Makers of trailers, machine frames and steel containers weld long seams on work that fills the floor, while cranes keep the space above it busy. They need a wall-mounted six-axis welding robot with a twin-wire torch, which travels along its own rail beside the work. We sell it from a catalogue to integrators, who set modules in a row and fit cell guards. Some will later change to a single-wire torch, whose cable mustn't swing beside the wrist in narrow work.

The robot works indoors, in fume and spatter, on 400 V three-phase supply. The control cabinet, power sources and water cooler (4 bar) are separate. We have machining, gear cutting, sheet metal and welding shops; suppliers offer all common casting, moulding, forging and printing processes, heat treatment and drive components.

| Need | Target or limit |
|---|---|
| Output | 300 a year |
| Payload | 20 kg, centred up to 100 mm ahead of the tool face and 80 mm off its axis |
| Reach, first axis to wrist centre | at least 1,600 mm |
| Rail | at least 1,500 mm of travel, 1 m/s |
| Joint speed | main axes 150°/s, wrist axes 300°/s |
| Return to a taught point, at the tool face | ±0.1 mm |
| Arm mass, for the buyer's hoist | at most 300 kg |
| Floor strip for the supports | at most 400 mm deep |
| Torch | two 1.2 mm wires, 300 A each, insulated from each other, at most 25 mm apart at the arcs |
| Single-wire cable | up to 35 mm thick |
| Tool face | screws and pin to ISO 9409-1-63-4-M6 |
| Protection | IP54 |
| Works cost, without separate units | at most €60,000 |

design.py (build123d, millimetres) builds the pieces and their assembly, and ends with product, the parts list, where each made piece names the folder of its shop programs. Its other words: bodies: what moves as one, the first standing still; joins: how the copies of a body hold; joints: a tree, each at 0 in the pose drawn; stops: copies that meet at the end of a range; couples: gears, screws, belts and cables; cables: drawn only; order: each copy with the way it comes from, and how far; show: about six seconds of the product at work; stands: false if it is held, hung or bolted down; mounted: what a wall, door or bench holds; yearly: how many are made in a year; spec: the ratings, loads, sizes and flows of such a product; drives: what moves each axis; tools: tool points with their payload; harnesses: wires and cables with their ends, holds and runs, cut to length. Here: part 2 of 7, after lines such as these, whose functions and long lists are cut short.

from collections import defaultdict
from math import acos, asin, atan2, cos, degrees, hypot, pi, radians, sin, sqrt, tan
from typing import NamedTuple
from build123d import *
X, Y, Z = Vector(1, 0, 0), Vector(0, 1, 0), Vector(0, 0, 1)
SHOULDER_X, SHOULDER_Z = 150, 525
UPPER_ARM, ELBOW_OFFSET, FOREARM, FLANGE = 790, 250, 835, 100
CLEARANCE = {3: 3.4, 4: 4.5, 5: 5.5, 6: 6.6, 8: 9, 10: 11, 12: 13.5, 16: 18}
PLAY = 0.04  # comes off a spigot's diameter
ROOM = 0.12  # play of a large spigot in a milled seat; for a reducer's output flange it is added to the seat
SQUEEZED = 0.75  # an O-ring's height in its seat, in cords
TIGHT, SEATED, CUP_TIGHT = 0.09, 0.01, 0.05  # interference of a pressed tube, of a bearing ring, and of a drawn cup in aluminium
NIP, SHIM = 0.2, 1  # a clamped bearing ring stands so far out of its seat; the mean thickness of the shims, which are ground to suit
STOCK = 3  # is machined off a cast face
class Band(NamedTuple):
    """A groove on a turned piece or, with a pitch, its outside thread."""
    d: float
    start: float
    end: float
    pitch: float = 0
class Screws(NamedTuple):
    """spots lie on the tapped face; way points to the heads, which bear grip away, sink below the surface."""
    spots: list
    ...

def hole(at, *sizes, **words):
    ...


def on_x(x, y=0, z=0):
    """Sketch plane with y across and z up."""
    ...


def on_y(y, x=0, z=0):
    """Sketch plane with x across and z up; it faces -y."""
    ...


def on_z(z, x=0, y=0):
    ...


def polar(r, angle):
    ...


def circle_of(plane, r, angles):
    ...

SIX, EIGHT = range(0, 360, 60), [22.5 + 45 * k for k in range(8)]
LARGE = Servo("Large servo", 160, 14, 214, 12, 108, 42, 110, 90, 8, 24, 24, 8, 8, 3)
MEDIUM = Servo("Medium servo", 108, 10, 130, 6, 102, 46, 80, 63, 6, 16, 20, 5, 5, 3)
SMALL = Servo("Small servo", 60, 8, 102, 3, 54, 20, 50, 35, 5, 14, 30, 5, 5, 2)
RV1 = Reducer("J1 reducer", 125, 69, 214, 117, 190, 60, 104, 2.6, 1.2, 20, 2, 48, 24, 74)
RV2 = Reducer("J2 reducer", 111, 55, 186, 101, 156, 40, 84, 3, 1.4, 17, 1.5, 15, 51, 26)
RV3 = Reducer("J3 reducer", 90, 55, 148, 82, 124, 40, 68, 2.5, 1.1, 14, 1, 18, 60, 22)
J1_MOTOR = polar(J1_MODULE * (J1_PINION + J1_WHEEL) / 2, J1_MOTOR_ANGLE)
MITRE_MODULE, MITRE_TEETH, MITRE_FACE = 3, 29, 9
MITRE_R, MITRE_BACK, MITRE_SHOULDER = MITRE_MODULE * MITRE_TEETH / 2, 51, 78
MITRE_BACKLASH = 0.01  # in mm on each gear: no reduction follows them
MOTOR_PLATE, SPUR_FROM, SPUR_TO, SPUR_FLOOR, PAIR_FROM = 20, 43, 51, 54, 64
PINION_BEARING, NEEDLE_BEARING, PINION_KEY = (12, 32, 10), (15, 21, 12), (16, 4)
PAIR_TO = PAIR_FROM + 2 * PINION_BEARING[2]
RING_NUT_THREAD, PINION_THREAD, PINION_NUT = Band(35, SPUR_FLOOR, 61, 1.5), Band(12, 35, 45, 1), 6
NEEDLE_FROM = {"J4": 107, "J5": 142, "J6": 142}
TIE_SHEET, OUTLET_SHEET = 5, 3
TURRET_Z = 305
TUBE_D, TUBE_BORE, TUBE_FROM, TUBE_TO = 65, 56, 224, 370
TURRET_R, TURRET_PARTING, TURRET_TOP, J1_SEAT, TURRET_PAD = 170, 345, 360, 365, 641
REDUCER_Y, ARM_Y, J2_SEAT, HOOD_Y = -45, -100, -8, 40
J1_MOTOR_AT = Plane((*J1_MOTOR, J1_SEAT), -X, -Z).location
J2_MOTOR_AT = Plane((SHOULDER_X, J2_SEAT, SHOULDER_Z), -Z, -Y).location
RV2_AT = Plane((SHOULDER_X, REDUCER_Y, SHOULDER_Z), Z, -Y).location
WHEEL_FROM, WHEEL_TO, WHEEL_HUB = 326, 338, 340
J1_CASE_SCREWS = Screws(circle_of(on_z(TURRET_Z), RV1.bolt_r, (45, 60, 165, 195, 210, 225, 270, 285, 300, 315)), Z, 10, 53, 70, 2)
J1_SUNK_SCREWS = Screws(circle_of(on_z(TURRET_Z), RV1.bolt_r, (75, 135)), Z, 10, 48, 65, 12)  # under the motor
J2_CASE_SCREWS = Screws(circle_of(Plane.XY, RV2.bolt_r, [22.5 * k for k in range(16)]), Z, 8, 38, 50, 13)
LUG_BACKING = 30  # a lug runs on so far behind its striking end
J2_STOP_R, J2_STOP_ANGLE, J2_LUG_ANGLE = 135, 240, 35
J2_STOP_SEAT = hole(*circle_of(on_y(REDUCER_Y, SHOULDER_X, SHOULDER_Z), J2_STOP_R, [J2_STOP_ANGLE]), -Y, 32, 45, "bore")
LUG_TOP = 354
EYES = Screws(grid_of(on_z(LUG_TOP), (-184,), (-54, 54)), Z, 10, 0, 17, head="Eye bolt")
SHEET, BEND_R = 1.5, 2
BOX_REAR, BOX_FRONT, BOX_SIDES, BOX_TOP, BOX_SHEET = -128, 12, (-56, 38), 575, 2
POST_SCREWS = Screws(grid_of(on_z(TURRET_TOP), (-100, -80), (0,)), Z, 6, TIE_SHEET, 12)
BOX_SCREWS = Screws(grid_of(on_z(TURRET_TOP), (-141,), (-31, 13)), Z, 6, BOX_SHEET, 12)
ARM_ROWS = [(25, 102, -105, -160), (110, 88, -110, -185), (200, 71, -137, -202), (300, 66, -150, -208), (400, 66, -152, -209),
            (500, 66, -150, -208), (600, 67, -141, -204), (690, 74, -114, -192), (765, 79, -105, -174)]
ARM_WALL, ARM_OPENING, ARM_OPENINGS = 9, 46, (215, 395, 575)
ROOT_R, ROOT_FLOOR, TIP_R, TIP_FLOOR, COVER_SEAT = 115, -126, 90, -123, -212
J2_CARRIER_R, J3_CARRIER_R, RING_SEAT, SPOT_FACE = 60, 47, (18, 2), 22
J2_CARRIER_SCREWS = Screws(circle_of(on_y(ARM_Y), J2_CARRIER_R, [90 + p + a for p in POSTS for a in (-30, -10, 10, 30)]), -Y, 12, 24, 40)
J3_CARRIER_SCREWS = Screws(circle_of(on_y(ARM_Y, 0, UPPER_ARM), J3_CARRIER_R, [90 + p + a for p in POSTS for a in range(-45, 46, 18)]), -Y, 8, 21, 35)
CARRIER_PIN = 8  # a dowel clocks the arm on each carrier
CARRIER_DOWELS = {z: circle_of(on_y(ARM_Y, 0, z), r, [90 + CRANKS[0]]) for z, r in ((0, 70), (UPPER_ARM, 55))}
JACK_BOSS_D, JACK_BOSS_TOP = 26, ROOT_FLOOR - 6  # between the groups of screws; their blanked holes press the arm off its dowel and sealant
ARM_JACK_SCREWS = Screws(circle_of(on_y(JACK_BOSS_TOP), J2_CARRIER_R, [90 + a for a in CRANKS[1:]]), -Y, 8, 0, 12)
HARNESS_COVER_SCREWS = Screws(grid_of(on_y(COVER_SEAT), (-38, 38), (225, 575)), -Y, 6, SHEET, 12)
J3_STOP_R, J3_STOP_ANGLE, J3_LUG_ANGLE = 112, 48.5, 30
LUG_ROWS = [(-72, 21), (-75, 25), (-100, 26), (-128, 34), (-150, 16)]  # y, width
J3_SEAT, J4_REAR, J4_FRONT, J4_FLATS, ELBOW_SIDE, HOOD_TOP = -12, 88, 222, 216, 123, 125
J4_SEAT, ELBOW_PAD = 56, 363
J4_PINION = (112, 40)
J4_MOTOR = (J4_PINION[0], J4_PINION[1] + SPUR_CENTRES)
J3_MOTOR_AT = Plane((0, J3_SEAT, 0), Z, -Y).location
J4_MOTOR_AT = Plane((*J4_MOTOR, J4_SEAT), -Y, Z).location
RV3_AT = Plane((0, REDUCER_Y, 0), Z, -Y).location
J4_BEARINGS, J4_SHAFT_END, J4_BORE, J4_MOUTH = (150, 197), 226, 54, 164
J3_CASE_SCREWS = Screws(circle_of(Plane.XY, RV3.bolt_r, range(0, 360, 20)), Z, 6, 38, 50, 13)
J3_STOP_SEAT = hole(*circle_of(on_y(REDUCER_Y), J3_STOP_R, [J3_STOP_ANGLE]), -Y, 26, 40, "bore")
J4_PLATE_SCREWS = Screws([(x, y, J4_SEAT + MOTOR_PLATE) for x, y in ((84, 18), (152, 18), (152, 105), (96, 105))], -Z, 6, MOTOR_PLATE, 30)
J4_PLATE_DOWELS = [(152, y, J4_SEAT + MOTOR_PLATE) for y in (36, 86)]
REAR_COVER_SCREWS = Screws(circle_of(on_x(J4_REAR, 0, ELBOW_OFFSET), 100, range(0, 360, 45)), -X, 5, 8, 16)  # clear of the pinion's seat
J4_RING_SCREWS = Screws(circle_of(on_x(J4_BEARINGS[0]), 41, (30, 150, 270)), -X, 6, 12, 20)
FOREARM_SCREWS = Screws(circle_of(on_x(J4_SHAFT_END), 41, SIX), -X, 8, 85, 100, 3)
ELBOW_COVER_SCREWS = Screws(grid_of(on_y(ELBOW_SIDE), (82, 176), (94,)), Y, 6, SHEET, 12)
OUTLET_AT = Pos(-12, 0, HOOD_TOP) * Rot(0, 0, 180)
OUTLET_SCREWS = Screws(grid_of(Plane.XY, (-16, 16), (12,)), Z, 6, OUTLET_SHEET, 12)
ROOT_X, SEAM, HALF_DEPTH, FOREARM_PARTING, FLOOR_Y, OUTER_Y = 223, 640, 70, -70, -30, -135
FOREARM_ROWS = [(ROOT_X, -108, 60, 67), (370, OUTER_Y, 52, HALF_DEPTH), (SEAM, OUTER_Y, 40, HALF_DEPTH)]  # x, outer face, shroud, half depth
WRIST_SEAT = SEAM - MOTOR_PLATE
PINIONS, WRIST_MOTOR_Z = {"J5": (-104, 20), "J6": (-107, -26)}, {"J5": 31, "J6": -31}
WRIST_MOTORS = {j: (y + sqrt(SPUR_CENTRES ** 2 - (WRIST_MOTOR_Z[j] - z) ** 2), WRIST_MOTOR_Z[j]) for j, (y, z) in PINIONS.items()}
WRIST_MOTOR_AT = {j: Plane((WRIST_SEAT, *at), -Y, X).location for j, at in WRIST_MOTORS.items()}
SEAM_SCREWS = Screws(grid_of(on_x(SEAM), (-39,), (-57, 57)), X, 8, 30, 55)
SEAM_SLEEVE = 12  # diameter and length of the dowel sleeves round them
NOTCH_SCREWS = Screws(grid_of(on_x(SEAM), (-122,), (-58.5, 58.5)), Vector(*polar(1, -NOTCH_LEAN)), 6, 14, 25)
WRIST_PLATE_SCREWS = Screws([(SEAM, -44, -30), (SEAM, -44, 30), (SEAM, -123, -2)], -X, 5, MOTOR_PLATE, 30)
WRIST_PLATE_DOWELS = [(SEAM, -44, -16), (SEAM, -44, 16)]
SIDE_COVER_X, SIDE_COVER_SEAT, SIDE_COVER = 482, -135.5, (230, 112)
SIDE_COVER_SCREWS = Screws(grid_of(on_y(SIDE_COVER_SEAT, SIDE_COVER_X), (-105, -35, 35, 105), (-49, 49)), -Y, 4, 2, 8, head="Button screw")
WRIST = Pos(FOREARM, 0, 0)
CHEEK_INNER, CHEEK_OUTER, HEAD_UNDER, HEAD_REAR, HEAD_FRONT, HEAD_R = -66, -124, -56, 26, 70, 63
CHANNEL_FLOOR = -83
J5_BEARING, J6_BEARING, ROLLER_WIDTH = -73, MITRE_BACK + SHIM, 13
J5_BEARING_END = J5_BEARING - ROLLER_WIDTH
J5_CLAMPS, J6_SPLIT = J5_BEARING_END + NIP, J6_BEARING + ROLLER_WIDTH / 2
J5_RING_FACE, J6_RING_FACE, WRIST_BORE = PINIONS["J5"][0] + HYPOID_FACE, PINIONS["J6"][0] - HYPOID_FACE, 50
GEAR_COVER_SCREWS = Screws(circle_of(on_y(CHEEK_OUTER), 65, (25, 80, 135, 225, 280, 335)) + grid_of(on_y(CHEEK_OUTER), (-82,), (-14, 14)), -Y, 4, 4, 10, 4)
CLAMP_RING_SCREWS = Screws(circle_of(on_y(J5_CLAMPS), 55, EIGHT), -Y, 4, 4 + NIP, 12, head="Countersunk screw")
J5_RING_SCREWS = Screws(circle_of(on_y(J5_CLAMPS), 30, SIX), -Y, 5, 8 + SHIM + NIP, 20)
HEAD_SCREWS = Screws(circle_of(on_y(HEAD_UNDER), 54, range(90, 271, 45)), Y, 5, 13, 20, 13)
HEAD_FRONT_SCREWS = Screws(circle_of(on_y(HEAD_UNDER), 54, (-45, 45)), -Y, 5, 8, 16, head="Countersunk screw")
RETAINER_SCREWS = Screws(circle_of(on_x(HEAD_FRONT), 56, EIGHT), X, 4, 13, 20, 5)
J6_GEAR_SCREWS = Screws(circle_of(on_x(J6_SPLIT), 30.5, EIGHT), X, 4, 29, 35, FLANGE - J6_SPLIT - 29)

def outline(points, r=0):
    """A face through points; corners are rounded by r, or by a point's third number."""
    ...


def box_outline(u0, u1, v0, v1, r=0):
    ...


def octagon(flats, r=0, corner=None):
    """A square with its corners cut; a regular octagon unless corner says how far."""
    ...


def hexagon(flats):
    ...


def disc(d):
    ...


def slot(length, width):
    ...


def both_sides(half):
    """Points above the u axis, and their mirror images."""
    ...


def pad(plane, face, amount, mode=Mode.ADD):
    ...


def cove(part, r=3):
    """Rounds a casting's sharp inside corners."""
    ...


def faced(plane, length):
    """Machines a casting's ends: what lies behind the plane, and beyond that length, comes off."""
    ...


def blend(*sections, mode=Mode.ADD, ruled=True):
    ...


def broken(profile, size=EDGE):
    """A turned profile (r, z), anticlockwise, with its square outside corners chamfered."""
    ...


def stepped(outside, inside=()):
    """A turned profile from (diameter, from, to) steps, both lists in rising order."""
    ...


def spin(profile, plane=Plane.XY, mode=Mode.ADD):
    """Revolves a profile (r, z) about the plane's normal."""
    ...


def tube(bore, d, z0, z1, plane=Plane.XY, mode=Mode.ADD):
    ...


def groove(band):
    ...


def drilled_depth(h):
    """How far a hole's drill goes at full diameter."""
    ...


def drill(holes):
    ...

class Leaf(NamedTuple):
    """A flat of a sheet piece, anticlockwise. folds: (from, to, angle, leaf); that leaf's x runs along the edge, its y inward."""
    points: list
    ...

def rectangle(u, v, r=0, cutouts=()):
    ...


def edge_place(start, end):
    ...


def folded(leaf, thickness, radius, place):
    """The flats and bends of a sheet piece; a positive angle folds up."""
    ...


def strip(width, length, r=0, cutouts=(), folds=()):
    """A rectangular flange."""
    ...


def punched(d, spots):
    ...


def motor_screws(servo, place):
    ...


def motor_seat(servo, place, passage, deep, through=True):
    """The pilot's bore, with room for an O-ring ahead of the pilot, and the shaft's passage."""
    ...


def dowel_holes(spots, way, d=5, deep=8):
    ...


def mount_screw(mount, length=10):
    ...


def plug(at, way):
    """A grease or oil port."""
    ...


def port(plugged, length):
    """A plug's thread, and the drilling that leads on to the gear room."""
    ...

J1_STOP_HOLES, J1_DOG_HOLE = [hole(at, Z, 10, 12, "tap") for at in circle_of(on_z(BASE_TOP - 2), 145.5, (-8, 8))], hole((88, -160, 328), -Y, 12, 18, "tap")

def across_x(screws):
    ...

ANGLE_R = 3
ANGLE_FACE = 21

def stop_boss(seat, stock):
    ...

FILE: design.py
# =========================================================================================== turret
def turret_table(stock=0):
    """The round table with its motor boss and lifting lug."""
    with BuildPart() as table:
        spin([(0, TURRET_Z), (130, TURRET_Z), (132, TURRET_Z + 2), (TURRET_R - 2, TURRET_Z + 2, 5), (TURRET_R, TURRET_PARTING), (TURRET_R - 14, TURRET_TOP, 8),
              (56, TURRET_TOP), (52, J1_SEAT), (0, J1_SEAT)])
        boss = [(on_z(z, *J1_MOTOR), octagon(flats, 8, corner)) for z, flats, corner in ((TURRET_Z + 3, 120, 34), (TURRET_PARTING, 167, 16), (J1_SEAT, 165, 16))]
        blend(*boss)
        blend(*[(on_z(z), box_outline(-206 + d, -120, -78 + d, 78 - d, 14)) for z, d in ((318, 1), (TURRET_PARTING, 0), (LUG_TOP, 0.5))])
        cove(table.part)
        x, y, z = J1_DOG_HOLE.at
        blend(*[(on_z(level, x, y), box_outline(d - 22, 22 - d, 0, 55, 4)) for level, d in ((z - 14, 1), (TURRET_PARTING, 0))])
        if stock:
            pad(on_z(TURRET_Z), disc(260), -stock)
            pad(*boss[-1], stock)
    return table.part


J2_POCKET = box_outline(-86, 86, -86, 86, 26)
CHEEK_RIB = [(-40, 352), (-40, 458), (-58, 452, 6), (-58, 390, 30), (-70, 352)]


def turret_cheek(stock=0):
    """The upright that carries J2, with the hood round its motor."""
    x, z = SHOULDER_X, SHOULDER_Z
    with BuildPart() as cheek:
        pad(on_y(J2_SEAT - 2), outline([(x - 113, 350), (120, 350), (120, 313), (197, 313, 6), (197, 372, 30), (x + 113, 490, 80), (x + 113, z + 113, 113), (x - 113, z + 113, 113)]), 33)
        pad(on_y(-30, x, z), disc(2 * RV2.r), 15 + stock)
        hood = [outline([(x - a, 352), (125, 352), (125, 322), (b, 322, 6), (x + a, 462, 40), (x + a, z + a, 44), (x - a, z + a, 44)]) for a, b in ((101, 176), (99, 160))]
        blend((on_y(-36), hood[0]), (on_y(HOOD_Y), hood[1]))
        pad(on_y(HOOD_Y, x, z), J2_POCKET, HOOD_Y - J2_SEAT - stock, Mode.SUBTRACT)
        pad(on_y(HOOD_Y), outline([(66, 372), (168, 372), (200, 425), (66, 425)], 10), HOOD_Y - J2_SEAT, Mode.SUBTRACT)
        stop_boss(J2_STOP_SEAT, stock)
        pad(on_x(x - 111), outline(CHEEK_RIB), 11)
        pad(on_z(z + 90, x + 18, -27), box_outline(-36, 36, -15, 15, 5), TURRET_PAD - z - 90 + stock)
    return cheek.part


TURRET_MOUNTS = {"turret": Plane((-46, -122, TURRET_TOP), polar(1, -70), Z), "J2 motor": Plane((SHOULDER_X - 113, -26, 410), Y, -X)}
# Grease inlet and outlet of J1, and the outlet of J2
TURRET_PLUGS = [plug((*polar(85, 295), TURRET_TOP), Z), plug((*polar(TURRET_R - 1, 143), 325), Vector(*polar(1, 143))), plug((SHOULDER_X + 113, -23, SHOULDER_Z - 13), X)]
TURRET_HOLES = [hole((0, 0, TURRET_Z), -Z, RV1.pilot, 36, "bore"), hole((0, 0, WHEEL_HUB + 1), -Z, 100, 9, "bore"), hole((0, 0, 350), -Z, 90, 10, "bore"),
                hole((0, 0, 360), -Z, TUBE_D + 4, 5, "flat", True), *motor_seat(LARGE, J1_MOTOR_AT, 64, 53, False),
                hole((SHOULDER_X, REDUCER_Y, SHOULDER_Z), -Y, RV2.pilot, 13, "bore"), *motor_seat(LARGE, J2_MOTOR_AT, 100, 24),
                *J1_CASE_SCREWS.passed(), *J1_SUNK_SCREWS.passed(), J1_DOG_HOLE, *motor_screws(LARGE, J1_MOTOR_AT).tapped(), *motor_screws(LARGE, J2_MOTOR_AT).tapped(), *J2_CASE_SCREWS.seen(RV2_AT).tapped(),
                J2_STOP_SEAT, *EYES.tapped(), *BOX_SCREWS.tapped(), *TURRET_PLUGS[0].tapped(19), *port(TURRET_PLUGS[1], 63), *port(TURRET_PLUGS[2], 67),
                *[hole((SHOULDER_X + x, -27, TURRET_PAD), Z, 8, 10, "tap") for x in (0, 36)],
                *[h for mount in TURRET_MOUNTS.values() for h in mount_screw(mount).tapped()], *POST_SCREWS.tapped()]


def make_turret():
    with BuildPart() as turret:
        add(turret_table())
        add(turret_cheek())
        drill(TURRET_HOLES)
    return turret.part


# The harness is tied to this post's arm on J1's axis, bows over, and is tied to the post again
POST_X = -120
POST_ARM = [(10 + ANGLE_R - ANGLE_FACE, v) for v in (-100, -132)]
POST_LEG = Leaf([(0, 0), (0, -100, 2), *POST_ARM, (20, -132, 3), (20, 0)], [], [(*POST_ARM, 90, strip(32, 128, 4))])
POST_LEAF = Leaf([(POST_X + ANGLE_R, -10), (-70, -10, 3), (-70, 10, 3), (POST_X + ANGLE_R, 10)], punched(CLEARANCE[6], [(s.X, s.Y) for s in POST_SCREWS.spots]),
                 [((POST_X + ANGLE_R, 10), (POST_X + ANGLE_R, -10), 90, POST_LEG)])
POST_MOUNTS = {"post": Plane((0, ANGLE_FACE, 484), Z, -Y), "box": Plane((POST_X, 0, 452), Z, X)}
POST_HOLES = [h for mount in POST_MOUNTS.values() for h in mount_screw(mount).tapped(TIE_SHEET)]


def make_tie_post():
    with BuildPart() as post:
        add(folded(POST_LEAF, TIE_SHEET, ANGLE_R, Pos(0, 0, TURRET_TOP)))
        drill(POST_HOLES)
    return post.part


BEND, BOX_BEND = SHEET + BEND_R, BOX_SHEET + BEND_R
BOX_WIDE, BOX_HIGH, BOX_DEEP = BOX_SIDES[1] - BOX_SIDES[0] - 2 * BOX_BEND, BOX_TOP - TURRET_TOP - 2 * BOX_BEND, BOX_FRONT - BOX_REAR - BOX_BEND
BOX_WALL = BOX_HIGH - 7
CABLE_BOX_LEAF = Leaf(
    [(3, 0), (BOX_WIDE - 3, 0), (BOX_WIDE - 3, 5), (BOX_WIDE, 5), (BOX_WIDE, BOX_HIGH - 2), (BOX_WIDE - 1, BOX_HIGH - 2), (BOX_WIDE - 1, BOX_HIGH), (1, BOX_HIGH),
     (1, BOX_HIGH - 2), (0, BOX_HIGH - 2), (0, 5), (3, 5)], [],
    [((3, 0), (BOX_WIDE - 3, 0), -90, strip(BOX_WIDE - 6, 19, 4, punched(CLEARANCE[6], [(s.Y - BOX_SIDES[0] - BOX_BEND - 3, s.X - BOX_REAR + BEND_R) for s in BOX_SCREWS.spots]))),
     ((BOX_WIDE - 1, BOX_HIGH), (1, BOX_HIGH), 90, strip(BOX_WIDE - 2, BOX_DEEP, 3)),
     ((BOX_WIDE, 5), (BOX_WIDE, BOX_HIGH - 2), 90, Leaf([(0, 0), (0, -10), (70, -10, 8), (70, -40, 3), (BOX_WALL, -40, 3), (BOX_WALL, 0)])),  # behind the J1 motor
     ((0, BOX_HIGH - 2), (0, 5), 90, Leaf([(0, 0), (0, -BOX_DEEP, 3), (BOX_WALL - 95, -BOX_DEEP, 3), (BOX_WALL - 95, -24, 8), (BOX_WALL, -24), (BOX_WALL, 0)]))])
CABLE_BOX_PLANE = on_x(BOX_REAR, BOX_SIDES[0] + BOX_BEND, TURRET_TOP + BOX_BEND)


def make_cable_box():
    with BuildPart() as box:
        add(folded(CABLE_BOX_LEAF, BOX_SHEET, BEND_R, CABLE_BOX_PLANE.location))
    return box.part


# =========================================================================================== upper arm
def arm_section(z, half, inner, outer, wall=0):
    half, inner, outer = half - wall, inner - wall, outer + wall
    right = [(half - 17 + wall / 2, outer), (half - 1.5, outer + 17 - wall / 2), (half, inner)]
    return on_z(z), outline(right + [(-u, v) for u, v in reversed(right)], 6)


def arm_outside(stock=0):
    with BuildPart() as arm:
        blend(*[arm_section(*row) for row in ARM_ROWS], ruled=False)
        for z, r, floor, rim, seat in ((0, ROOT_R, ROOT_FLOOR, 168, RV2.output), (UPPER_ARM, TIP_R, TIP_FLOOR, 182, RV3.output)):
            lip = -ARM_Y - 3 - stock
            spin([(0, lip), (seat / 2 + 6, lip), (seat / 2 + 7, 102), (r, 102, 4), (r - 1, 138, 20), (r - 20, rim, 5), (0, rim)], on_y(0, 0, z))
            spin([(0, -floor), (r - 32, -floor, 1.5), (r - 28, 215), (0, 215)], on_y(0, 0, z), Mode.SUBTRACT)
        for z, r, middle, angle in ((0, J2_STOP_R, 90, J2_LUG_ANGLE), (UPPER_ARM, J3_STOP_R, -90, J3_LUG_ANGLE)):
            for side in (1, -1):
                lug = edge_place(*[polar(r, middle + side * a) for a in (angle, angle - degrees(LUG_BACKING / r))]) * Pos(LUG_BACKING / 2, 0)
                blend(*[(on_y(y, 0, z), lug * slot(LUG_BACKING + d, d)) for y, d in LUG_ROWS])
        for boss in ARM_JACK_SCREWS.spots:
            spin([(0, -ROOT_FLOOR - 2), (JACK_BOSS_D / 2 + 1, -ROOT_FLOOR - 2), (JACK_BOSS_D / 2, -JACK_BOSS_TOP), (0, -JACK_BOSS_TOP)], on_y(0, boss.X, boss.Z))
        for boss in HARNESS_COVER_SCREWS.spots + [mount.origin for mount in ARM_MOUNTS.values()]:
            r = 9 if boss.X else 20
            spin([(0, 186), (r + 3, 186), (r, -COVER_SEAT + stock), (0, -COVER_SEAT + stock)], on_y(0, boss.X, boss.Z))
    return arm.part


def arm_room():
    """The cored hollow, with the three openings that carry its core."""
    with BuildPart() as room:
        blend(*[arm_section(*row, ARM_WALL) for row in ARM_ROWS])
        pad(on_z(140), box_outline(-120, 120, -230, -90), 525, Mode.INTERSECT)
        for boss in HARNESS_COVER_SCREWS.spots + [mount.origin for mount in ARM_MOUNTS.values()]:
            spin([(0, 190), (8, 190), (12, 215), (0, 215)], on_y(0, boss.X, boss.Z), Mode.SUBTRACT)
        for z in ARM_OPENINGS:
            pad(on_y(-110, 0, z), disc(ARM_OPENING), 65)
    return room.part


ARM_MOUNTS = {"arm root": Plane((0, COVER_SEAT, 160), Z, -Y), "arm tip": Plane((0, COVER_SEAT, 645), Z, -Y)}
TOOLING_HOLES = [hole((0, -210, z), -Y, 20, 20, through=True) for z in ARM_OPENINGS]  # under the harness cover
ARM_HOLES = [hole((0, ARM_Y + 3, 0), Y, RV2.output + ROOM, 3, "bore"), hole((0, ARM_Y + 3, UPPER_ARM), Y, RV3.output + ROOM, 3, "bore"),
             *J2_CARRIER_SCREWS.passed(), *J3_CARRIER_SCREWS.passed(), *HARNESS_COVER_SCREWS.tapped(), *TOOLING_HOLES,
             *[hole(*spots, Y, CARRIER_PIN + PLAY, 9, "flat") for spots in CARRIER_DOWELS.values()], *ARM_JACK_SCREWS.tapped(ARM_Y - JACK_BOSS_TOP),
             *[h for mount in ARM_MOUNTS.values() for h in mount_screw(mount).tapped()]]
J2_SCREW_SEATS = [hole((s.X, ROOT_FLOOR, s.Z), -Y, SPOT_FACE, RING_SEAT[1], "flat") for s in J2_CARRIER_SCREWS.spots]
J3_SCREW_SEAT = on_y(TIP_FLOOR + RING_SEAT[1], 0, UPPER_ARM)
ARM_PLUGS = [plug((0, ROOT_FLOOR, 0), -Y), plug((0, TIP_FLOOR, UPPER_ARM), -Y)]
ARM_HOLES += ARM_PLUGS[0].tapped(ARM_Y - ROOT_FLOOR) + ARM_PLUGS[1].tapped(ARM_Y - TIP_FLOOR)


def make_upper_arm():
    with BuildPart() as arm:
        add(arm_outside())
        add(arm_room(), mode=Mode.SUBTRACT)
        tube(2 * J3_CARRIER_R - RING_SEAT[0], 2 * J3_CARRIER_R + RING_SEAT[0], 0, 2 * RING_SEAT[1], J3_SCREW_SEAT, Mode.SUBTRACT)
        drill(J2_SCREW_SEATS)
        drill(ARM_HOLES)
    return arm.part


DUCT_FROM, DUCT_LONG, DUCT_WIDE, DUCT_HIGH, DUCT_FLANGE = 195, 410, 42, 30, 27
DUCT_SCREWS = [(s.Z - DUCT_FROM, DUCT_WIDE / 2 + BEND + BEND_R - s.X) for s in HARNESS_COVER_SCREWS.spots if s.X > 0]
DUCT_SLOTS = [Pos(u, -DUCT_WIDE / 2) * Rot(0, 0, 90) * slot(28, 4) for u in (16, 36, DUCT_LONG - 36, DUCT_LONG - 16)]  # for cable ties
DUCT_HOLES = punched(CLEARANCE[6], [(u + spare * (1 if u < DUCT_LONG / 2 else -1), v) for u, v in DUCT_SCREWS for spare in (0, 18)])
DUCT_SIDE = strip(DUCT_LONG, DUCT_HIGH, folds=[((0, -DUCT_HIGH), (DUCT_LONG, -DUCT_HIGH), -90, strip(DUCT_LONG, DUCT_FLANGE, 5, DUCT_HOLES))])
HARNESS_COVER_LEAF = strip(DUCT_LONG, DUCT_WIDE, cutouts=DUCT_SLOTS, folds=[((0, -DUCT_WIDE), (DUCT_LONG, -DUCT_WIDE), 90, DUCT_SIDE), ((DUCT_LONG, 0), (0, 0), 90, DUCT_SIDE)])
HARNESS_COVER_PLANE = Plane((DUCT_WIDE / 2, COVER_SEAT - DUCT_HIGH - 2 * BEND, DUCT_FROM), Z, Y)


def make_harness_cover():
    with BuildPart() as cover:
        add(folded(HARNESS_COVER_LEAF, SHEET, BEND_R, HARNESS_COVER_PLANE.location))
    return cover.part


# =========================================================================================== elbow
def elbow_outside(stock=0):
    under = J4_SEAT + MOTOR_PLATE
    with BuildPart() as elbow:
        blend(*[(on_x(x, 0, ELBOW_OFFSET), octagon(flats, 10)) for x, flats in ((J4_REAR - stock, J4_FLATS + 2), (178, J4_FLATS - 2), (J4_FRONT - 1, 172))])
        spin([(0, 210), (77, 210), (76, J4_FRONT + stock), (0, J4_FRONT + stock)], on_x(0, 0, ELBOW_OFFSET))
        blend((on_z(110), box_outline(J4_REAR + 2, 188, -40, 100, 10)), (on_z(190), box_outline(J4_REAR + 2, 176, -76, 84, 10)))
        blend(*[(on_z(z), box_outline(70, x, -38, y, 8)) for z, x, y in ((under + 2, 202, ELBOW_SIDE), (110, 202, ELBOW_SIDE), (124, 192, 104))])
        pad(on_y(J3_SEAT - 2), outline([(-93, -93, 93), (40, -93, 93), (186, 53, 10), (186, 120, 6), (86, 120), (80, HOOD_TOP - 2), (-48, HOOD_TOP - 2, 10), (-93, 78, 10)]), 29)
        pad(on_y(-30), disc(2 * RV3.r), 15 + stock)
        stop_boss(J3_STOP_SEAT, stock)
        pad(on_y(J3_SEAT + stock), octagon(MEDIUM.flats + 2, 4, 9), 10)
        pad(on_y(40), outline([(-91, 20), (-77, 20), (-77, 70), (-40, 107), (92, 107), (92, HOOD_TOP), (-44, HOOD_TOP), (-91, 76)], 4), 78)
        spin([(0, 95), (21, 95), (19, GLASS_SEAT.at.Y), (0, GLASS_SEAT.at.Y)], Plane((128, 0, ELBOW_OFFSET + 22), X, Y))
        pad(on_z(ELBOW_PAD + stock), box_outline(100, 168, -36, 36, 6), -13 - stock)
        pad(on_z(under - stock), box_outline(73, 164, 7, 116, 10), 6 + stock)
    return elbow.part


def elbow_room():
    """The cored oil room round the J4 ring, and its sump beside the pinion's seat."""
    with BuildPart() as room:
        spin([(0, 106), (96, 106, 6), (96, 178, 8), (74, 192, 6), (74, 141, 4), (0, 141)], on_x(0, 0, ELBOW_OFFSET))
        blend(*[(on_z(z), outline([(106, near), (x, near), (x, far), (106, far), (106, 64), (136, 64), (136, 16), (106, 16)], 5)) for z, x, near, far in ((109, 178, -28, 90), (174, 168, -52, 78))])
        pad(on_z(95), box_outline(139, 190, -27, 102, 8), 16)
        pad(on_z(J4_SEAT + NEEDLE_FROM["J4"] + NEEDLE_BEARING[2] + 1, *J4_PINION), box_outline(-20, 16, -16, 16, 6), -30, Mode.SUBTRACT)
    return room.part


def drive_seats(joint, wheel, pinion, way):
    """Room for a spur stage; behind the wheel, in line, the ring nut's thread, the seat of the bearing pair and that of the needle bearing."""
    def at(level):
        return Vector(wheel) - way * (level - MOTOR_PLATE)

    d, start, end, pitch = RING_NUT_THREAD
    nut, floor, needle = hole(at(start), way, d, end - start + pitch, "tap", fine=pitch), PAIR_TO + SHIM, NEEDLE_FROM[joint] - 1
    seat, (journal, cup, width) = start + drilled_depth(nut), NEEDLE_BEARING
    return [hole(wheel, way, 36, SPUR_FLOOR - MOTOR_PLATE, "flat"), hole(pinion, way, 26, SPUR_FLOOR - MOTOR_PLATE, "flat"), nut, hole(at(seat), way, PINION_BEARING[1], floor - seat, "bore"),
            hole(at(floor), way, cup + 1, needle - floor), hole(at(needle), way, cup - CUP_TIGHT, width + 1.5, "ream"), hole(at(needle + width + 3), way, journal + 2, 20, through=True)]


SIGHT_GLASSES = {"elbow": Screws([(128, 112, ELBOW_OFFSET + 22)], Y, 16, 0, 7, head="Sight glass"), "wrist": Screws([(-12, CHEEK_OUTER - 8, 42)], -Y, 16, 0, 7, head="Sight glass")}
GLASS_SEAT = hole(Vector(SIGHT_GLASSES["elbow"].spots[0]) + Y * 2, Y, 30, 2, "flat")
ELBOW_PLUGS = [plug((120, 0, ELBOW_PAD), Z), plug((202, 40, 102), X), plug((-93, -25, 27), -X)]  # J4's filler and drain, J3's grease outlet
REAR_SPIGOT, REAR_CORD = 4, 3
REAR_FLOOR = J4_REAR + REAR_SPIGOT + SQUEEZED * REAR_CORD
J4_SEATS = [hole((146, 0, ELBOW_OFFSET), -X, 125, 17, "bore"), hole((J4_FRONT, 0, ELBOW_OFFSET), X, 125, J4_FRONT - J4_BEARINGS[1], "bore")]
ELBOW_MOUNTS = {"elbow": Plane((140, -43, 96), -X, -Y), "hood": Plane((50, 0, HOOD_TOP), Y, Z)}
ELBOW_HOLES = [hole((J4_REAR, 0, ELBOW_OFFSET), -X, J4_MOUTH, REAR_FLOOR - J4_REAR, "bore"), hole((REAR_FLOOR, 0, ELBOW_OFFSET), -X, J4_MOUTH - 10, 146 - REAR_FLOOR, "flat"),
               *J4_SEATS, hole((J4_BEARINGS[1], 0, ELBOW_OFFSET), X, 118, 34, "flat", True),
               hole((0, REDUCER_Y, 0), -Y, RV3.pilot, 13, "bore"), *motor_seat(MEDIUM, J3_MOTOR_AT, 70, 20),
               *drive_seats("J4", (*J4_PINION, J4_SEAT + MOTOR_PLATE), (*J4_MOTOR, J4_SEAT + MOTOR_PLATE), -Z),
               *J4_PLATE_SCREWS.tapped(), *dowel_holes(J4_PLATE_DOWELS, -Z),
               *J3_CASE_SCREWS.seen(RV3_AT).tapped(), *motor_screws(MEDIUM, J3_MOTOR_AT).tapped(), J3_STOP_SEAT, *REAR_COVER_SCREWS.tapped(),
               *ELBOW_COVER_SCREWS.tapped(), *OUTLET_SCREWS.seen(OUTLET_AT).tapped(), GLASS_SEAT, *SIGHT_GLASSES["elbow"].tapped(22),
               *ELBOW_PLUGS[0].tapped(18), *ELBOW_PLUGS[1].tapped(13), *port(ELBOW_PLUGS[2], 75),
               *[hole(at, X, 6, 10, "tap") for at in circle_of(on_x(J4_FRONT, 0, ELBOW_OFFSET), 70, EIGHT)],
               *[hole((154, y, ELBOW_PAD), Z, 8, 12, "tap") for y in (-24, 24)],
               *[h for mount in ELBOW_MOUNTS.values() for h in mount_screw(mount).tapped()]]


def make_elbow_housing():
    with BuildPart() as elbow:
        add(elbow_outside())
        add(elbow_room(), mode=Mode.SUBTRACT)
        drill(ELBOW_HOLES)
    return elbow.part


REAR_COVER_LEAF, REAR_COVER = Leaf([(*polar(J4_FLATS / 2 / cos(pi / 8), a), 10) for a in EIGHT]), REAR_COVER_SCREWS.grip
REAR_COVER_HOLES = [hole((J4_REAR + REAR_SPIGOT, 0, 0), X, 80, 8, "bore"), hole((J4_REAR - 4, 0, 0), X, 64, 4, "flat", True),
                    *REAR_COVER_SCREWS.seen(Pos(0, 0, -ELBOW_OFFSET)).passed()]


def make_rear_cover():
    with BuildPart() as cover:
        pad(on_x(J4_REAR), REAR_COVER_LEAF.face(), -REAR_COVER)
        pad(on_x(J4_REAR), disc(J4_MOUTH - ROOM), REAR_SPIGOT)
        drill(REAR_COVER_HOLES)
    return cover.part


J4_PLATE_LEAF = rectangle((75, 162), (9, 114), 8)
J4_PLATE_HOLES = [*motor_seat(SMALL, J4_MOTOR_AT, 28, MOTOR_PLATE), *motor_screws(SMALL, J4_MOTOR_AT).tapped(), *J4_PLATE_SCREWS.passed(),
                  *[hole(Vector(at) - Z * MOTOR_PLATE, -Z, 5, MOTOR_PLATE, "ream", True) for at in J4_PLATE_DOWELS]]


def make_j4_motor_plate():
    with BuildPart() as plate:
        pad(on_z(J4_SEAT), J4_PLATE_LEAF.face(), MOTOR_PLATE)
        drill(J4_PLATE_HOLES)
    return plate.part


# It clamps the outer rings of a pinion's bearing pair on their shim, and so holds the thrust toward the motor
RING_NUT_KEY, RING_NUT_NOSE = 22, Band(PINION_BEARING[1] - 1, RING_NUT_THREAD.end, PAIR_FROM + 1)
RING_NUT = stepped([(RING_NUT_THREAD.d, SPUR_FLOOR, PAIR_FROM)], [(RING_NUT_KEY - 0.2, SPUR_FLOOR, PAIR_FROM)])


def make_ring_nut():
    with BuildPart() as nut:
        spin(RING_NUT)
        groove(RING_NUT_NOSE)
        pad(on_z(SPUR_FLOOR), hexagon(RING_NUT_KEY), PAIR_FROM - SPUR_FLOOR, Mode.SUBTRACT)
    return nut.part


# Bore, outside and holes. They set the mesh of the hypoid and mitre gears, and the preload of J4's and the cross shaft's bearings.
# At J4 the ring shim is ground first, for 0.05 of backlash, and the shim round it then for the preload
SHIMS = {"Pinion shim": (25, 31.7, []), "J4 shim": (100, 107, []), "Cross shaft shim": (25.3, 30.3, []), "Mitre wheel shim": (70.3, MITRE_SHOULDER, []),
         "J4 ring shim": (62.3, 99, [h for screws in (J4_RING_SCREWS, FOREARM_SCREWS) for h in punched(CLEARANCE[screws.m], across_x(screws))]),
         "J5 ring shim": (50.3, 81, punched(CLEARANCE[5], [(s.X, s.Z) for s in J5_RING_SCREWS.spots]))}


def shim_leaf(name):
    bore, d, holes = SHIMS[name]
    return rectangle(*[(-d / 2, d / 2)] * 2, d / 2, [disc(bore), *holes])


def make_shim(name):
    return flat_piece(shim_leaf(name), SHIM)


J4_ROUNDS = [(62, J4_REAR - 10, J4_BEARINGS[0]), (100 + SEATED, J4_BEARINGS[0], J4_BEARINGS[1] + 13), (110, J4_BEARINGS[1] + 13, J4_SHAFT_END)]
J4_SHAFT = stepped(J4_ROUNDS, [(J4_BORE, J4_REAR - 10, J4_SHAFT_END)])
J4_SHAFT_HOLES = [*J4_RING_SCREWS.tapped(), *[hole(s, X, CLEARANCE[8], J4_SHAFT_END - J4_BEARINGS[0], through=True) for s in FOREARM_SCREWS.spots]]


def make_j4_shaft():
    with BuildPart() as shaft:
        spin(J4_SHAFT, on_x(0))
        drill(J4_SHAFT_HOLES)
    return shaft.part


COVER_REAR, COVER_FRONT, COVER_UNDER, COVER_KNEE, COVER_FAR, COVER_SLANT = 58, 150, -82, -2, -37, 88
COVER_WIDE, COVER_HIGH, COVER_DEEP = ELBOW_SIDE - COVER_FAR, COVER_KNEE - COVER_UNDER - BEND, COVER_FRONT - BEND - COVER_REAR


ELBOW_COVER_LEAF = rectangle((0, COVER_HIGH), (0, COVER_WIDE))._replace(folds=[
    ((COVER_HIGH, 0), (COVER_HIGH, COVER_WIDE), 45, Leaf([(0, 0), (0, -COVER_SLANT), (COVER_WIDE + 50, -COVER_SLANT, 5), (COVER_WIDE + 50, -14, 5), (COVER_WIDE, -14, 3), (COVER_WIDE, 0)])),
    ((0, COVER_WIDE), (0, 0), -90, strip(COVER_WIDE, COVER_DEEP))])
ELBOW_COVER_PLANE, COVER_SIDE_PLANE = Plane((COVER_FRONT - SHEET, ELBOW_SIDE, COVER_UNDER + BEND), Z, X), on_y(ELBOW_SIDE + SHEET)
COVER_SIDE_LEAF = Leaf([(COVER_REAR, COVER_UNDER), (COVER_FRONT, COVER_UNDER, BEND), (COVER_FRONT, COVER_KNEE + 0.8, BEND_R), (213, 61.8), (208, 72, 3), (188, 72, 3), (188, 106, 6), (164, 106, 6),
                        (164, 72, 3), (94, 72, 3), (94, 106, 6), (70, 106, 6), (70, 72, 3), (COVER_REAR, 72, 3)], punched(CLEARANCE[6], [(s.X, s.Z) for s in ELBOW_COVER_SCREWS.spots]))


def make_elbow_cover_side():
    with BuildPart() as side:
        pad(COVER_SIDE_PLANE, COVER_SIDE_LEAF.face(), SHEET)
    return side.part


def make_elbow_cover():
    with BuildPart() as cover:
        add(folded(ELBOW_COVER_LEAF, SHEET, BEND_R, ELBOW_COVER_PLANE.location))
    return cover.part


# Carries the socket for eight inputs and eight outputs, and the air outlet.
OUTLET_Y, IO_AT, OUTLET_AIR_AT = 39, (-16, 32), (16, 32)
OUTLET_LEAF = Leaf([(-33, 2, 3), (33, 2, 3), (33, OUTLET_Y - 6), (-33, OUTLET_Y - 6)], punched(CLEARANCE[6], [(s.X, s.Y) for s in OUTLET_SCREWS.spots]),
                   [((33, OUTLET_Y - 6), (-33, OUTLET_Y - 6), 90, strip(66, 44, 5, [Pos(33 - x, 6 - z) * disc(d) for (x, z), d in ((IO_AT, 20.5), (OUTLET_AIR_AT, 12.5))]))])


def make_outlet_bracket():
    with BuildPart() as bracket:
        add(folded(OUTLET_LEAF, OUTLET_SHEET, ANGLE_R, Location()))
    return bracket.part


# =========================================================================================== forearm
def forearm_section(x, outer, top, half, shroud=True):
    side = [(outer, half - 20, 8), (outer + 13, half - 1, 8), (FOREARM_PARTING, half, 0)]
    return on_x(x), outline(both_sides(side + ([(top - 42, half - 1.6, 10), (top, 26, 10)] if shroud else [(top, half - (top - FOREARM_PARTING) / 44, 0)])))

def forearm_casting():  # the conduit's shroud is cast in one with it
    (x0, *root), middle, (x1, *end) = FOREARM_ROWS
    with BuildPart() as forearm:
        blend(forearm_section(x0 - STOCK, *root), forearm_section(*middle), forearm_section(x1 + STOCK, *end))
        pad(on_z(-80), outline([(492, 70), (540, FLOOR_Y, 12), (SEAM + 10, FLOOR_Y), (SEAM + 10, 70)]), 160, Mode.SUBTRACT)
        long, wide = (size / 2 + 1 for size in SIDE_COVER)
        blend(*[(on_y(y, SIDE_COVER_X), box_outline(-long - d, long + d, -wide - d, wide + d, 10)) for y, d in ((OUTER_Y + 12, 1), (SIDE_COVER_SEAT - STOCK, 0))])
    return forearm.part


MOTOR_ROOM_MOUTH = [(-130.5, 42), (-117, 50), (-114, 64), (-48, 64), (-48, 49), (-35.5, 44)]


def forearm_room(past=1):
    """The conduit's tunnel, the motor room, the window between them and the opening under the side cover."""
    with BuildPart() as room:
        blend(*[(on_x(x), outline(both_sides([(FLOOR_Y + 0.5, half), (top - 40, half - 1), (top, 23)]), 7)) for x, top, half in ((252, 53, 61), (370, 47, 63.5), (545, 39.5, 63.5))])
        blend(*[(on_x(x), outline(both_sides([(outer, half - 19), (outer + 11, half), (FLOOR_Y - 5, half)]), 6)) for x, outer, half in ((252, -105, 61), (370, -125, 64), (604, -125, 64))])
        pad(on_x(SEAM + past), outline(both_sides(MOTOR_ROOM_MOUTH), 2), -68 - past)
        pad(on_y(FLOOR_Y + 5, 440), slot(110, 70), 20)
        pad(on_y(-115, SIDE_COVER_X), box_outline(-102, 102, -42, 42, 12), 21 + past)
        blend(*[(FOREARM_MOUNT.offset(-rise), slot(36 + spread, 18 + spread)) for rise, spread in ((0, 0), (36, 4))], mode=Mode.SUBTRACT)
    return room.part


FOREARM_MOUNT = Plane((405, 15.5, 0), X, -Y)  # on a rib under the shroud, which holds the harness on J4's axis
FOREARM_PLUG = plug((610, OUTER_Y, -25), -Y)  # drains the motor room
SHROUD_SCREWS = [Screws([(450, -2, side * (HALF_DEPTH - 1.4))], Vector(0, 0.02, side).normalized(), 5, 0, 6, head="Button screw") for side in (1, -1)]  # they blank two holes for hose clips
FOREARM_HOLES = [hole((ROOT_X, 0, 0), -X, 110 + PLAY, J4_SHAFT_END - ROOT_X, "bore"), hole((J4_SHAFT_END, 0, 0), -X, J4_BORE, 26, "flat", True), *FOREARM_SCREWS.tapped(),
                 *SEAM_SCREWS.tapped(), *dowel_holes(SEAM_SCREWS.spots, X, SEAM_SLEEVE, SEAM_SLEEVE / 2), *NOTCH_SCREWS.tapped(), *SIDE_COVER_SCREWS.tapped(),
                 *mount_screw(FOREARM_MOUNT).tapped(), *FOREARM_PLUG.tapped(4.5), *[h for screw in SHROUD_SCREWS for h in screw.tapped(6)]]


def make_forearm():
    with BuildPart() as forearm:
        add(forearm_casting())
        faced(on_x(ROOT_X), SEAM - ROOT_X)
        pad(on_y(SIDE_COVER_SEAT, SIDE_COVER_X), disc(300), STOCK, Mode.SUBTRACT)
        add(forearm_room(), mode=Mode.SUBTRACT)
        drill(FOREARM_HOLES)
    return forearm.part


SIDE_COVER_LEAF = Leaf([(u * SIDE_COVER[0] / 2, v * SIDE_COVER[1] / 2, 10) for u, v in ((-1, -1), (1, -1), (1, 1), (-1, 1))],
                       punched(CLEARANCE[4], [(s.X - SIDE_COVER_X, s.Z) for s in SIDE_COVER_SCREWS.spots]))


def make_side_cover():
    with BuildPart() as cover:
        pad(Plane.XY, SIDE_COVER_LEAF.face(), SIDE_COVER_SCREWS.grip)
    return cover.part


WRIST_PLATE_LEAF = Leaf(both_sides([(-129.5, 40, 4), (-115.5, 49, 4), (-112.5, 62, 4), (-50, 62, 4), (-50, 47, 4), (-37, 42, 4)]))
WRIST_PLATE_HOLES = [*[h for at in WRIST_MOTOR_AT.values() for h in motor_seat(SMALL, at, 28, MOTOR_PLATE)],
                     *[h for at in WRIST_MOTOR_AT.values() for h in motor_screws(SMALL, at).tapped()], *WRIST_PLATE_SCREWS.passed(),
                     *[hole(Vector(at) - X * MOTOR_PLATE, -X, 5, MOTOR_PLATE, "ream", True) for at in WRIST_PLATE_DOWELS]]


def make_wrist_motor_plate():
    with BuildPart() as plate:
        pad(on_x(WRIST_SEAT), WRIST_PLATE_LEAF.face(), MOTOR_PLATE)
        drill(WRIST_PLATE_HOLES)
    return plate.part


# =========================================================================================== wrist
CHEEK_FACES = [on_y(y) * box_outline(740, 980, -100, 100) for y in (CHEEK_INNER, CHEEK_OUTER)]


def cheek_casting():
    with BuildPart() as cheek:
        blend(forearm_section(SEAM - STOCK, OUTER_Y, FLOOR_Y, HALF_DEPTH, False), forearm_section(FOREARM, OUTER_Y, FLOOR_Y, HALF_DEPTH, False))
        spin([(0, 50), (HALF_DEPTH - 0.6, 50), (HALF_DEPTH - 0.1, -FOREARM_PARTING), (HALF_DEPTH - 1.3, 130), (0, 130)], on_y(0, FOREARM))
        inner, outer = CHEEK_INNER + STOCK, CHEEK_OUTER - STOCK
        pad(on_z(-80), outline([(660, -20), (660, FLOOR_Y + 1), (672, FLOOR_Y + 1), (733, inner, 10), (920, inner), (920, -20)]), 160, Mode.SUBTRACT)
        pad(on_z(-80), outline([(722, -140), (735, outer, 6), (920, outer), (920, -140)]), 160, Mode.SUBTRACT)
        # the conduit's channel between two ribs, and the scallops of the seam screws
        blend((on_y(CHANNEL_FLOOR), box_outline(681, 768, -40, 40, 10)), (on_y(-25), box_outline(678, 771, -42.5, 42.5, 10)), mode=Mode.SUBTRACT)
        fillet(cheek.edges().filter_by(Plane.XZ).filter_by_position(Axis.Y, CHANNEL_FLOOR - 0.1, CHANNEL_FLOOR + 0.1), 4)
        for side in (1, -1):
            for screws, floor, top, long in ((SEAM_SCREWS, -49, -25, 70), (NOTCH_SCREWS, -116, -140, 110)):
                seat, z = screws.spots[0] + screws.way * screws.grip, abs(screws.spots[0].Z) - screws.m
                ends = [(seat.X - (y - seat.Y) * screws.way.Y / screws.way.X, y, d) for y, d in ((floor, 0), (top, 1))]
                blend(*[(on_y(y), box_outline(x, seat.X + long + d, *sorted((side * (z - d), side * 85)), 1)) for x, y, d in ends], mode=Mode.SUBTRACT)
    return cheek.part


CHEEK_HOLES = [hole((FOREARM, CHEEK_OUTER, 0), -Y, 122, J5_CLAMPS - CHEEK_OUTER, "flat"), hole((FOREARM, J5_CLAMPS, 0), -Y, 100, ROLLER_WIDTH - NIP, "bore"),
               hole((FOREARM, CHEEK_INNER, 0), Y, 94, CHEEK_INNER - J5_BEARING, "bore", True), *CLAMP_RING_SCREWS.seen(WRIST).tapped(), *GEAR_COVER_SCREWS.seen(WRIST).tapped(),
               *[h for j, at in PINIONS.items() for h in drive_seats(j, (SEAM, *at), (SEAM, *WRIST_MOTORS[j]), -X)],
               *WRIST_PLATE_SCREWS.tapped(), *dowel_holes(WRIST_PLATE_DOWELS, -X), *dowel_holes(SEAM_SCREWS.spots, -X, SEAM_SLEEVE, SEAM_SLEEVE / 2 + 0.5),
               *[hole(s, -screws.way, CLEARANCE[screws.m], screws.grip, through=True) for screws in (SEAM_SCREWS, NOTCH_SCREWS) for s in screws.spots]]


def make_wrist_cheek():
    with BuildPart() as cheek:
        add(cheek_casting())
        faced(on_x(SEAM), 300)
        for face, way in zip(CHEEK_FACES, (Y, -Y)):
            extrude(face, STOCK, dir=way, mode=Mode.SUBTRACT)
        drill(CHEEK_HOLES)
    return cheek.part


GEAR_COVER_LEAF, GEAR_COVER, GEAR_COVER_CHAMFER = Leaf(both_sides([(69, 69, 69), (-40, 69, 40), (-93, 24, 12)])), 8, 3
WRIST_PLUG = plug((-12, CHEEK_OUTER - GEAR_COVER, -42), -Y)  # the drain; the oil goes in at the sight glass
GEAR_COVER_HOLES = [*[h._replace(d=11) if h.kind == "flat" else h for h in GEAR_COVER_SCREWS.passed()], *SIGHT_GLASSES["wrist"].tapped(GEAR_COVER), *WRIST_PLUG.tapped(GEAR_COVER)]


def make_gear_cover():
    with BuildPart() as cover:
        pad(on_y(CHEEK_OUTER), GEAR_COVER_LEAF.face(), GEAR_COVER)
        chamfer(cover.faces().sort_by(Axis.Y)[0].edges(), GEAR_COVER_CHAMFER)
        drill(GEAR_COVER_HOLES)
    return cover.part


CLAMP_RING = stepped([(121, J5_BEARING_END - 4, J5_BEARING_END)], [(90, J5_BEARING_END - 4, J5_BEARING_END)])
ALONG_Y = Plane((0, 0, 0), Z, Y)


def make_clamp_ring():
    with BuildPart() as ring:
        spin(CLAMP_RING, ALONG_Y)
        drill(CLAMP_RING_SCREWS.passed())
    return ring.part


CROSS_BEARING = (25, 42, 9)  # two 7905, back to back, one at each end of the hub
HUB_END, HUB_TOP, HUB_SPIGOT = -110, HEAD_UNDER + 3, 50
HUB_SHOULDERS = (HUB_END + CROSS_BEARING[2], HUB_TOP - CROSS_BEARING[2])
J5_HUB = stepped([(HUB_SPIGOT - PLAY, HUB_END, J5_CLAMPS), (70, J5_CLAMPS, J5_BEARING), (80, J5_BEARING, HEAD_UNDER - 8), (124, HEAD_UNDER - 8, HEAD_UNDER), (94 - ROOM, HEAD_UNDER, HUB_TOP)],
                 [(CROSS_BEARING[1] - SEATED, HUB_END, HUB_SHOULDERS[0]), (37, *HUB_SHOULDERS), (CROSS_BEARING[1] - SEATED, HUB_SHOULDERS[1], HUB_TOP)])
J5_HUB_HOLES = [*J5_RING_SCREWS.tapped(), *HEAD_SCREWS.tapped(8), *HEAD_FRONT_SCREWS.passed()]


def make_j5_hub():
    with BuildPart() as hub:
        spin(J5_HUB, ALONG_Y)
        drill(J5_HUB_HOLES)
    return hub.part


HEAD_PLUG = plug((-26, -26.5, 0), Y)  # lets the air out while the wrist is filled


def head_casting(full=0):
    """The pattern is so much fuller on the shoulder, where the counterbores break out."""
    under = HEAD_UNDER - STOCK
    with BuildPart() as head:
        spin([(0, under), (62, under), (61, full - 42, 4), (50, full - 30, 4), (0, full - 30)], ALONG_Y)
        ring = [(HEAD_REAR, 44), (HEAD_REAR + 6, 54), (HEAD_REAR + 8, HEAD_R - 4), (HEAD_REAR + 12, HEAD_R - 1), (HEAD_FRONT + STOCK, HEAD_R)]
        blend(*[(on_x(x), outline(both_sides([(under, r - 3, 0), (0, r, 0), (r, r, r - 0.5)]))) for x, r in ring])
        spin([(0, -5), (10, -5), (9, 0), (0, 0)], Plane(HEAD_PLUG.places()[0]))
    return head.part


HEAD_HOLES = [hole((0, HEAD_UNDER, 0), -Y, 94, 21.5, "bore"), hole((HEAD_FRONT, 0, 0), X, 100, HEAD_FRONT - J6_BEARING, "bore"), hole((J6_BEARING, 0, 0), X, 94, 17.5, "flat"),
              hole((34.5, 0, 0), X, 64, 4, "bore"), hole((30.5, 0, 0), X, 57, 4.5, "flat", True), *HEAD_SCREWS.passed(), *HEAD_FRONT_SCREWS.tapped(), *RETAINER_SCREWS.tapped(),
              *HEAD_PLUG.tapped(8)]


def make_wrist_head():
    with BuildPart() as head:
        add(head_casting())
        faced(on_x(HEAD_FRONT), -200)
        faced(on_y(HEAD_UNDER), -200)
        drill(HEAD_HOLES)
    return head.part


# The mitre gears have their apex at the origin
# Once hardened they are lapped as a pair and shimmed to their backlash; the lapping is no step of their own
MITRE_ADDENDUM, MITRE_DEDENDUM = 0.85 * MITRE_MODULE, 1.15 * MITRE_MODULE
MITRE_TOE = 1 - MITRE_FACE / (MITRE_R * sqrt(2))


def mitre_gap(steps=8):
    """One flank of a tooth gap at the heel, a spherical involute from the root to above the tip, as points in space."""
    cone, base, side = MITRE_R * sqrt(2), asin(cos(radians(20)) / sqrt(2)), []

    def involute(slope):
        return acos(cos(slope) / cos(base)) / sin(base) - acos(tan(base) / tan(slope))

    for k in range(steps + 1):
        slope = pi / 4 + atan2((MITRE_DEDENDUM + MITRE_ADDENDUM + 0.6) * (k / steps) ** 1.5 - MITRE_DEDENDUM, cone)
        half = (pi / 2 + MITRE_BACKLASH / MITRE_MODULE) / MITRE_TEETH + involute(slope) - involute(pi / 4)
        side.append(Vector(*polar(cone * sin(slope), degrees(half)), cone * cos(slope)))
    return side


def mitre_rim():
    """The blank's outline from the toe to the back face."""
    tip, shoulder = (MITRE_R + MITRE_ADDENDUM / sqrt(2), MITRE_R - MITRE_ADDENDUM / sqrt(2)), MITRE_SHOULDER / 2
    return [(tip[0] * MITRE_TOE, tip[1] * MITRE_TOE), tip, (tip[0], tip[1] + 0.6), (shoulder, tip[0] + tip[1] + 0.6 - shoulder), (shoulder, MITRE_BACK)]


def cut_mitre_teeth():
    ends = []
    for size in (MITRE_TOE - 0.1, 1.05):
        left = [p * size for p in mitre_gap()]
        right = [Vector(p.X, -p.Y, p.Z) for p in reversed(left)]
        ends.append(Wire([Edge.make_spline(left), Edge.make_line(left[-1], right[0]), Edge.make_spline(right), Edge.make_line(right[-1], left[0])]))
    gap = Solid.make_loft(ends, ruled=True)
    add([Rot(0, 0, 360 * k / MITRE_TEETH) * gap for k in range(MITRE_TEETH)], mode=Mode.SUBTRACT)


MITRE_FRONT = mitre_rim()[0][1]
LINER_D, LINER_FROM, LINER_TO, LINER_TIGHT = 56, 20, 43, 0.06
MITRE_COLLAR, MITRE_END = -HUB_TOP - SHIM, 3 - HUB_END  # the shaft's end carries the J6 ring, and is ground to set its mesh
MITRE_WHEEL = broken([*mitre_rim(), (35, MITRE_BACK), (35, J6_SPLIT), (WRIST_BORE / 2, J6_SPLIT), (WRIST_BORE / 2, LINER_TO), (LINER_D / 2, LINER_TO), (LINER_D / 2, MITRE_FRONT)])
MITRE_SHAFT = broken([(0, MITRE_FRONT), *mitre_rim(), (15, MITRE_BACK), (15, MITRE_COLLAR), (CROSS_BEARING[0] / 2, MITRE_COLLAR), (CROSS_BEARING[0] / 2, MITRE_END), (0, MITRE_END)])
MITRE_WHEEL_HOLES = J6_GEAR_SCREWS.seen(on_x(0).location.inverse()).tapped()
# Three spring pins carry J6's torque from the ring into the shaft without play, and give where the holes of the two differ
SPRING_PIN, SPRING_PIN_LONG, SPRING_PIN_WALL, SPRING_PIN_SLOT = 5, 16, 1, 0.6  # ISO 8752, as fitted
J6_RING_SCREWS, J6_RING_PINS = Screws(circle_of(on_z(MITRE_END), 8, SIX[::2]), Z, 5, 4, 12, 5), circle_of(on_z(MITRE_END), 8, SIX[1::2])
MITRE_SHAFT_HOLES = [*J6_RING_SCREWS.tapped(), *dowel_holes(J6_RING_PINS, Z, SPRING_PIN, SPRING_PIN_LONG / 2)]


def make_mitre_wheel():
    with BuildPart() as wheel:
        spin(MITRE_WHEEL)
        cut_mitre_teeth()
        drill(MITRE_WHEEL_HOLES)
    return wheel.part


def make_mitre_shaft():
    with BuildPart() as shaft:
        spin(MITRE_SHAFT)
        cut_mitre_teeth()
        drill(MITRE_SHAFT_HOLES)
    return shaft.part


J6_BEARING_END = J6_BEARING + ROLLER_WIDTH
RETAINER = stepped([(100 - ROOM, J6_BEARING_END, HEAD_FRONT + NIP), (124, HEAD_FRONT + NIP, 88)], [(90, J6_BEARING_END, 78), (100, 78, 88)])


def make_j6_retainer():
    with BuildPart() as retainer:
        spin(RETAINER, on_x(0))
        drill(RETAINER_SCREWS.passed())
    return retainer.part


TOOL_FLANGE = stepped([(70, J6_SPLIT + NIP, J6_BEARING_END), (80, J6_BEARING_END, FLANGE)], [(WRIST_BORE, J6_SPLIT + NIP, FLANGE)])
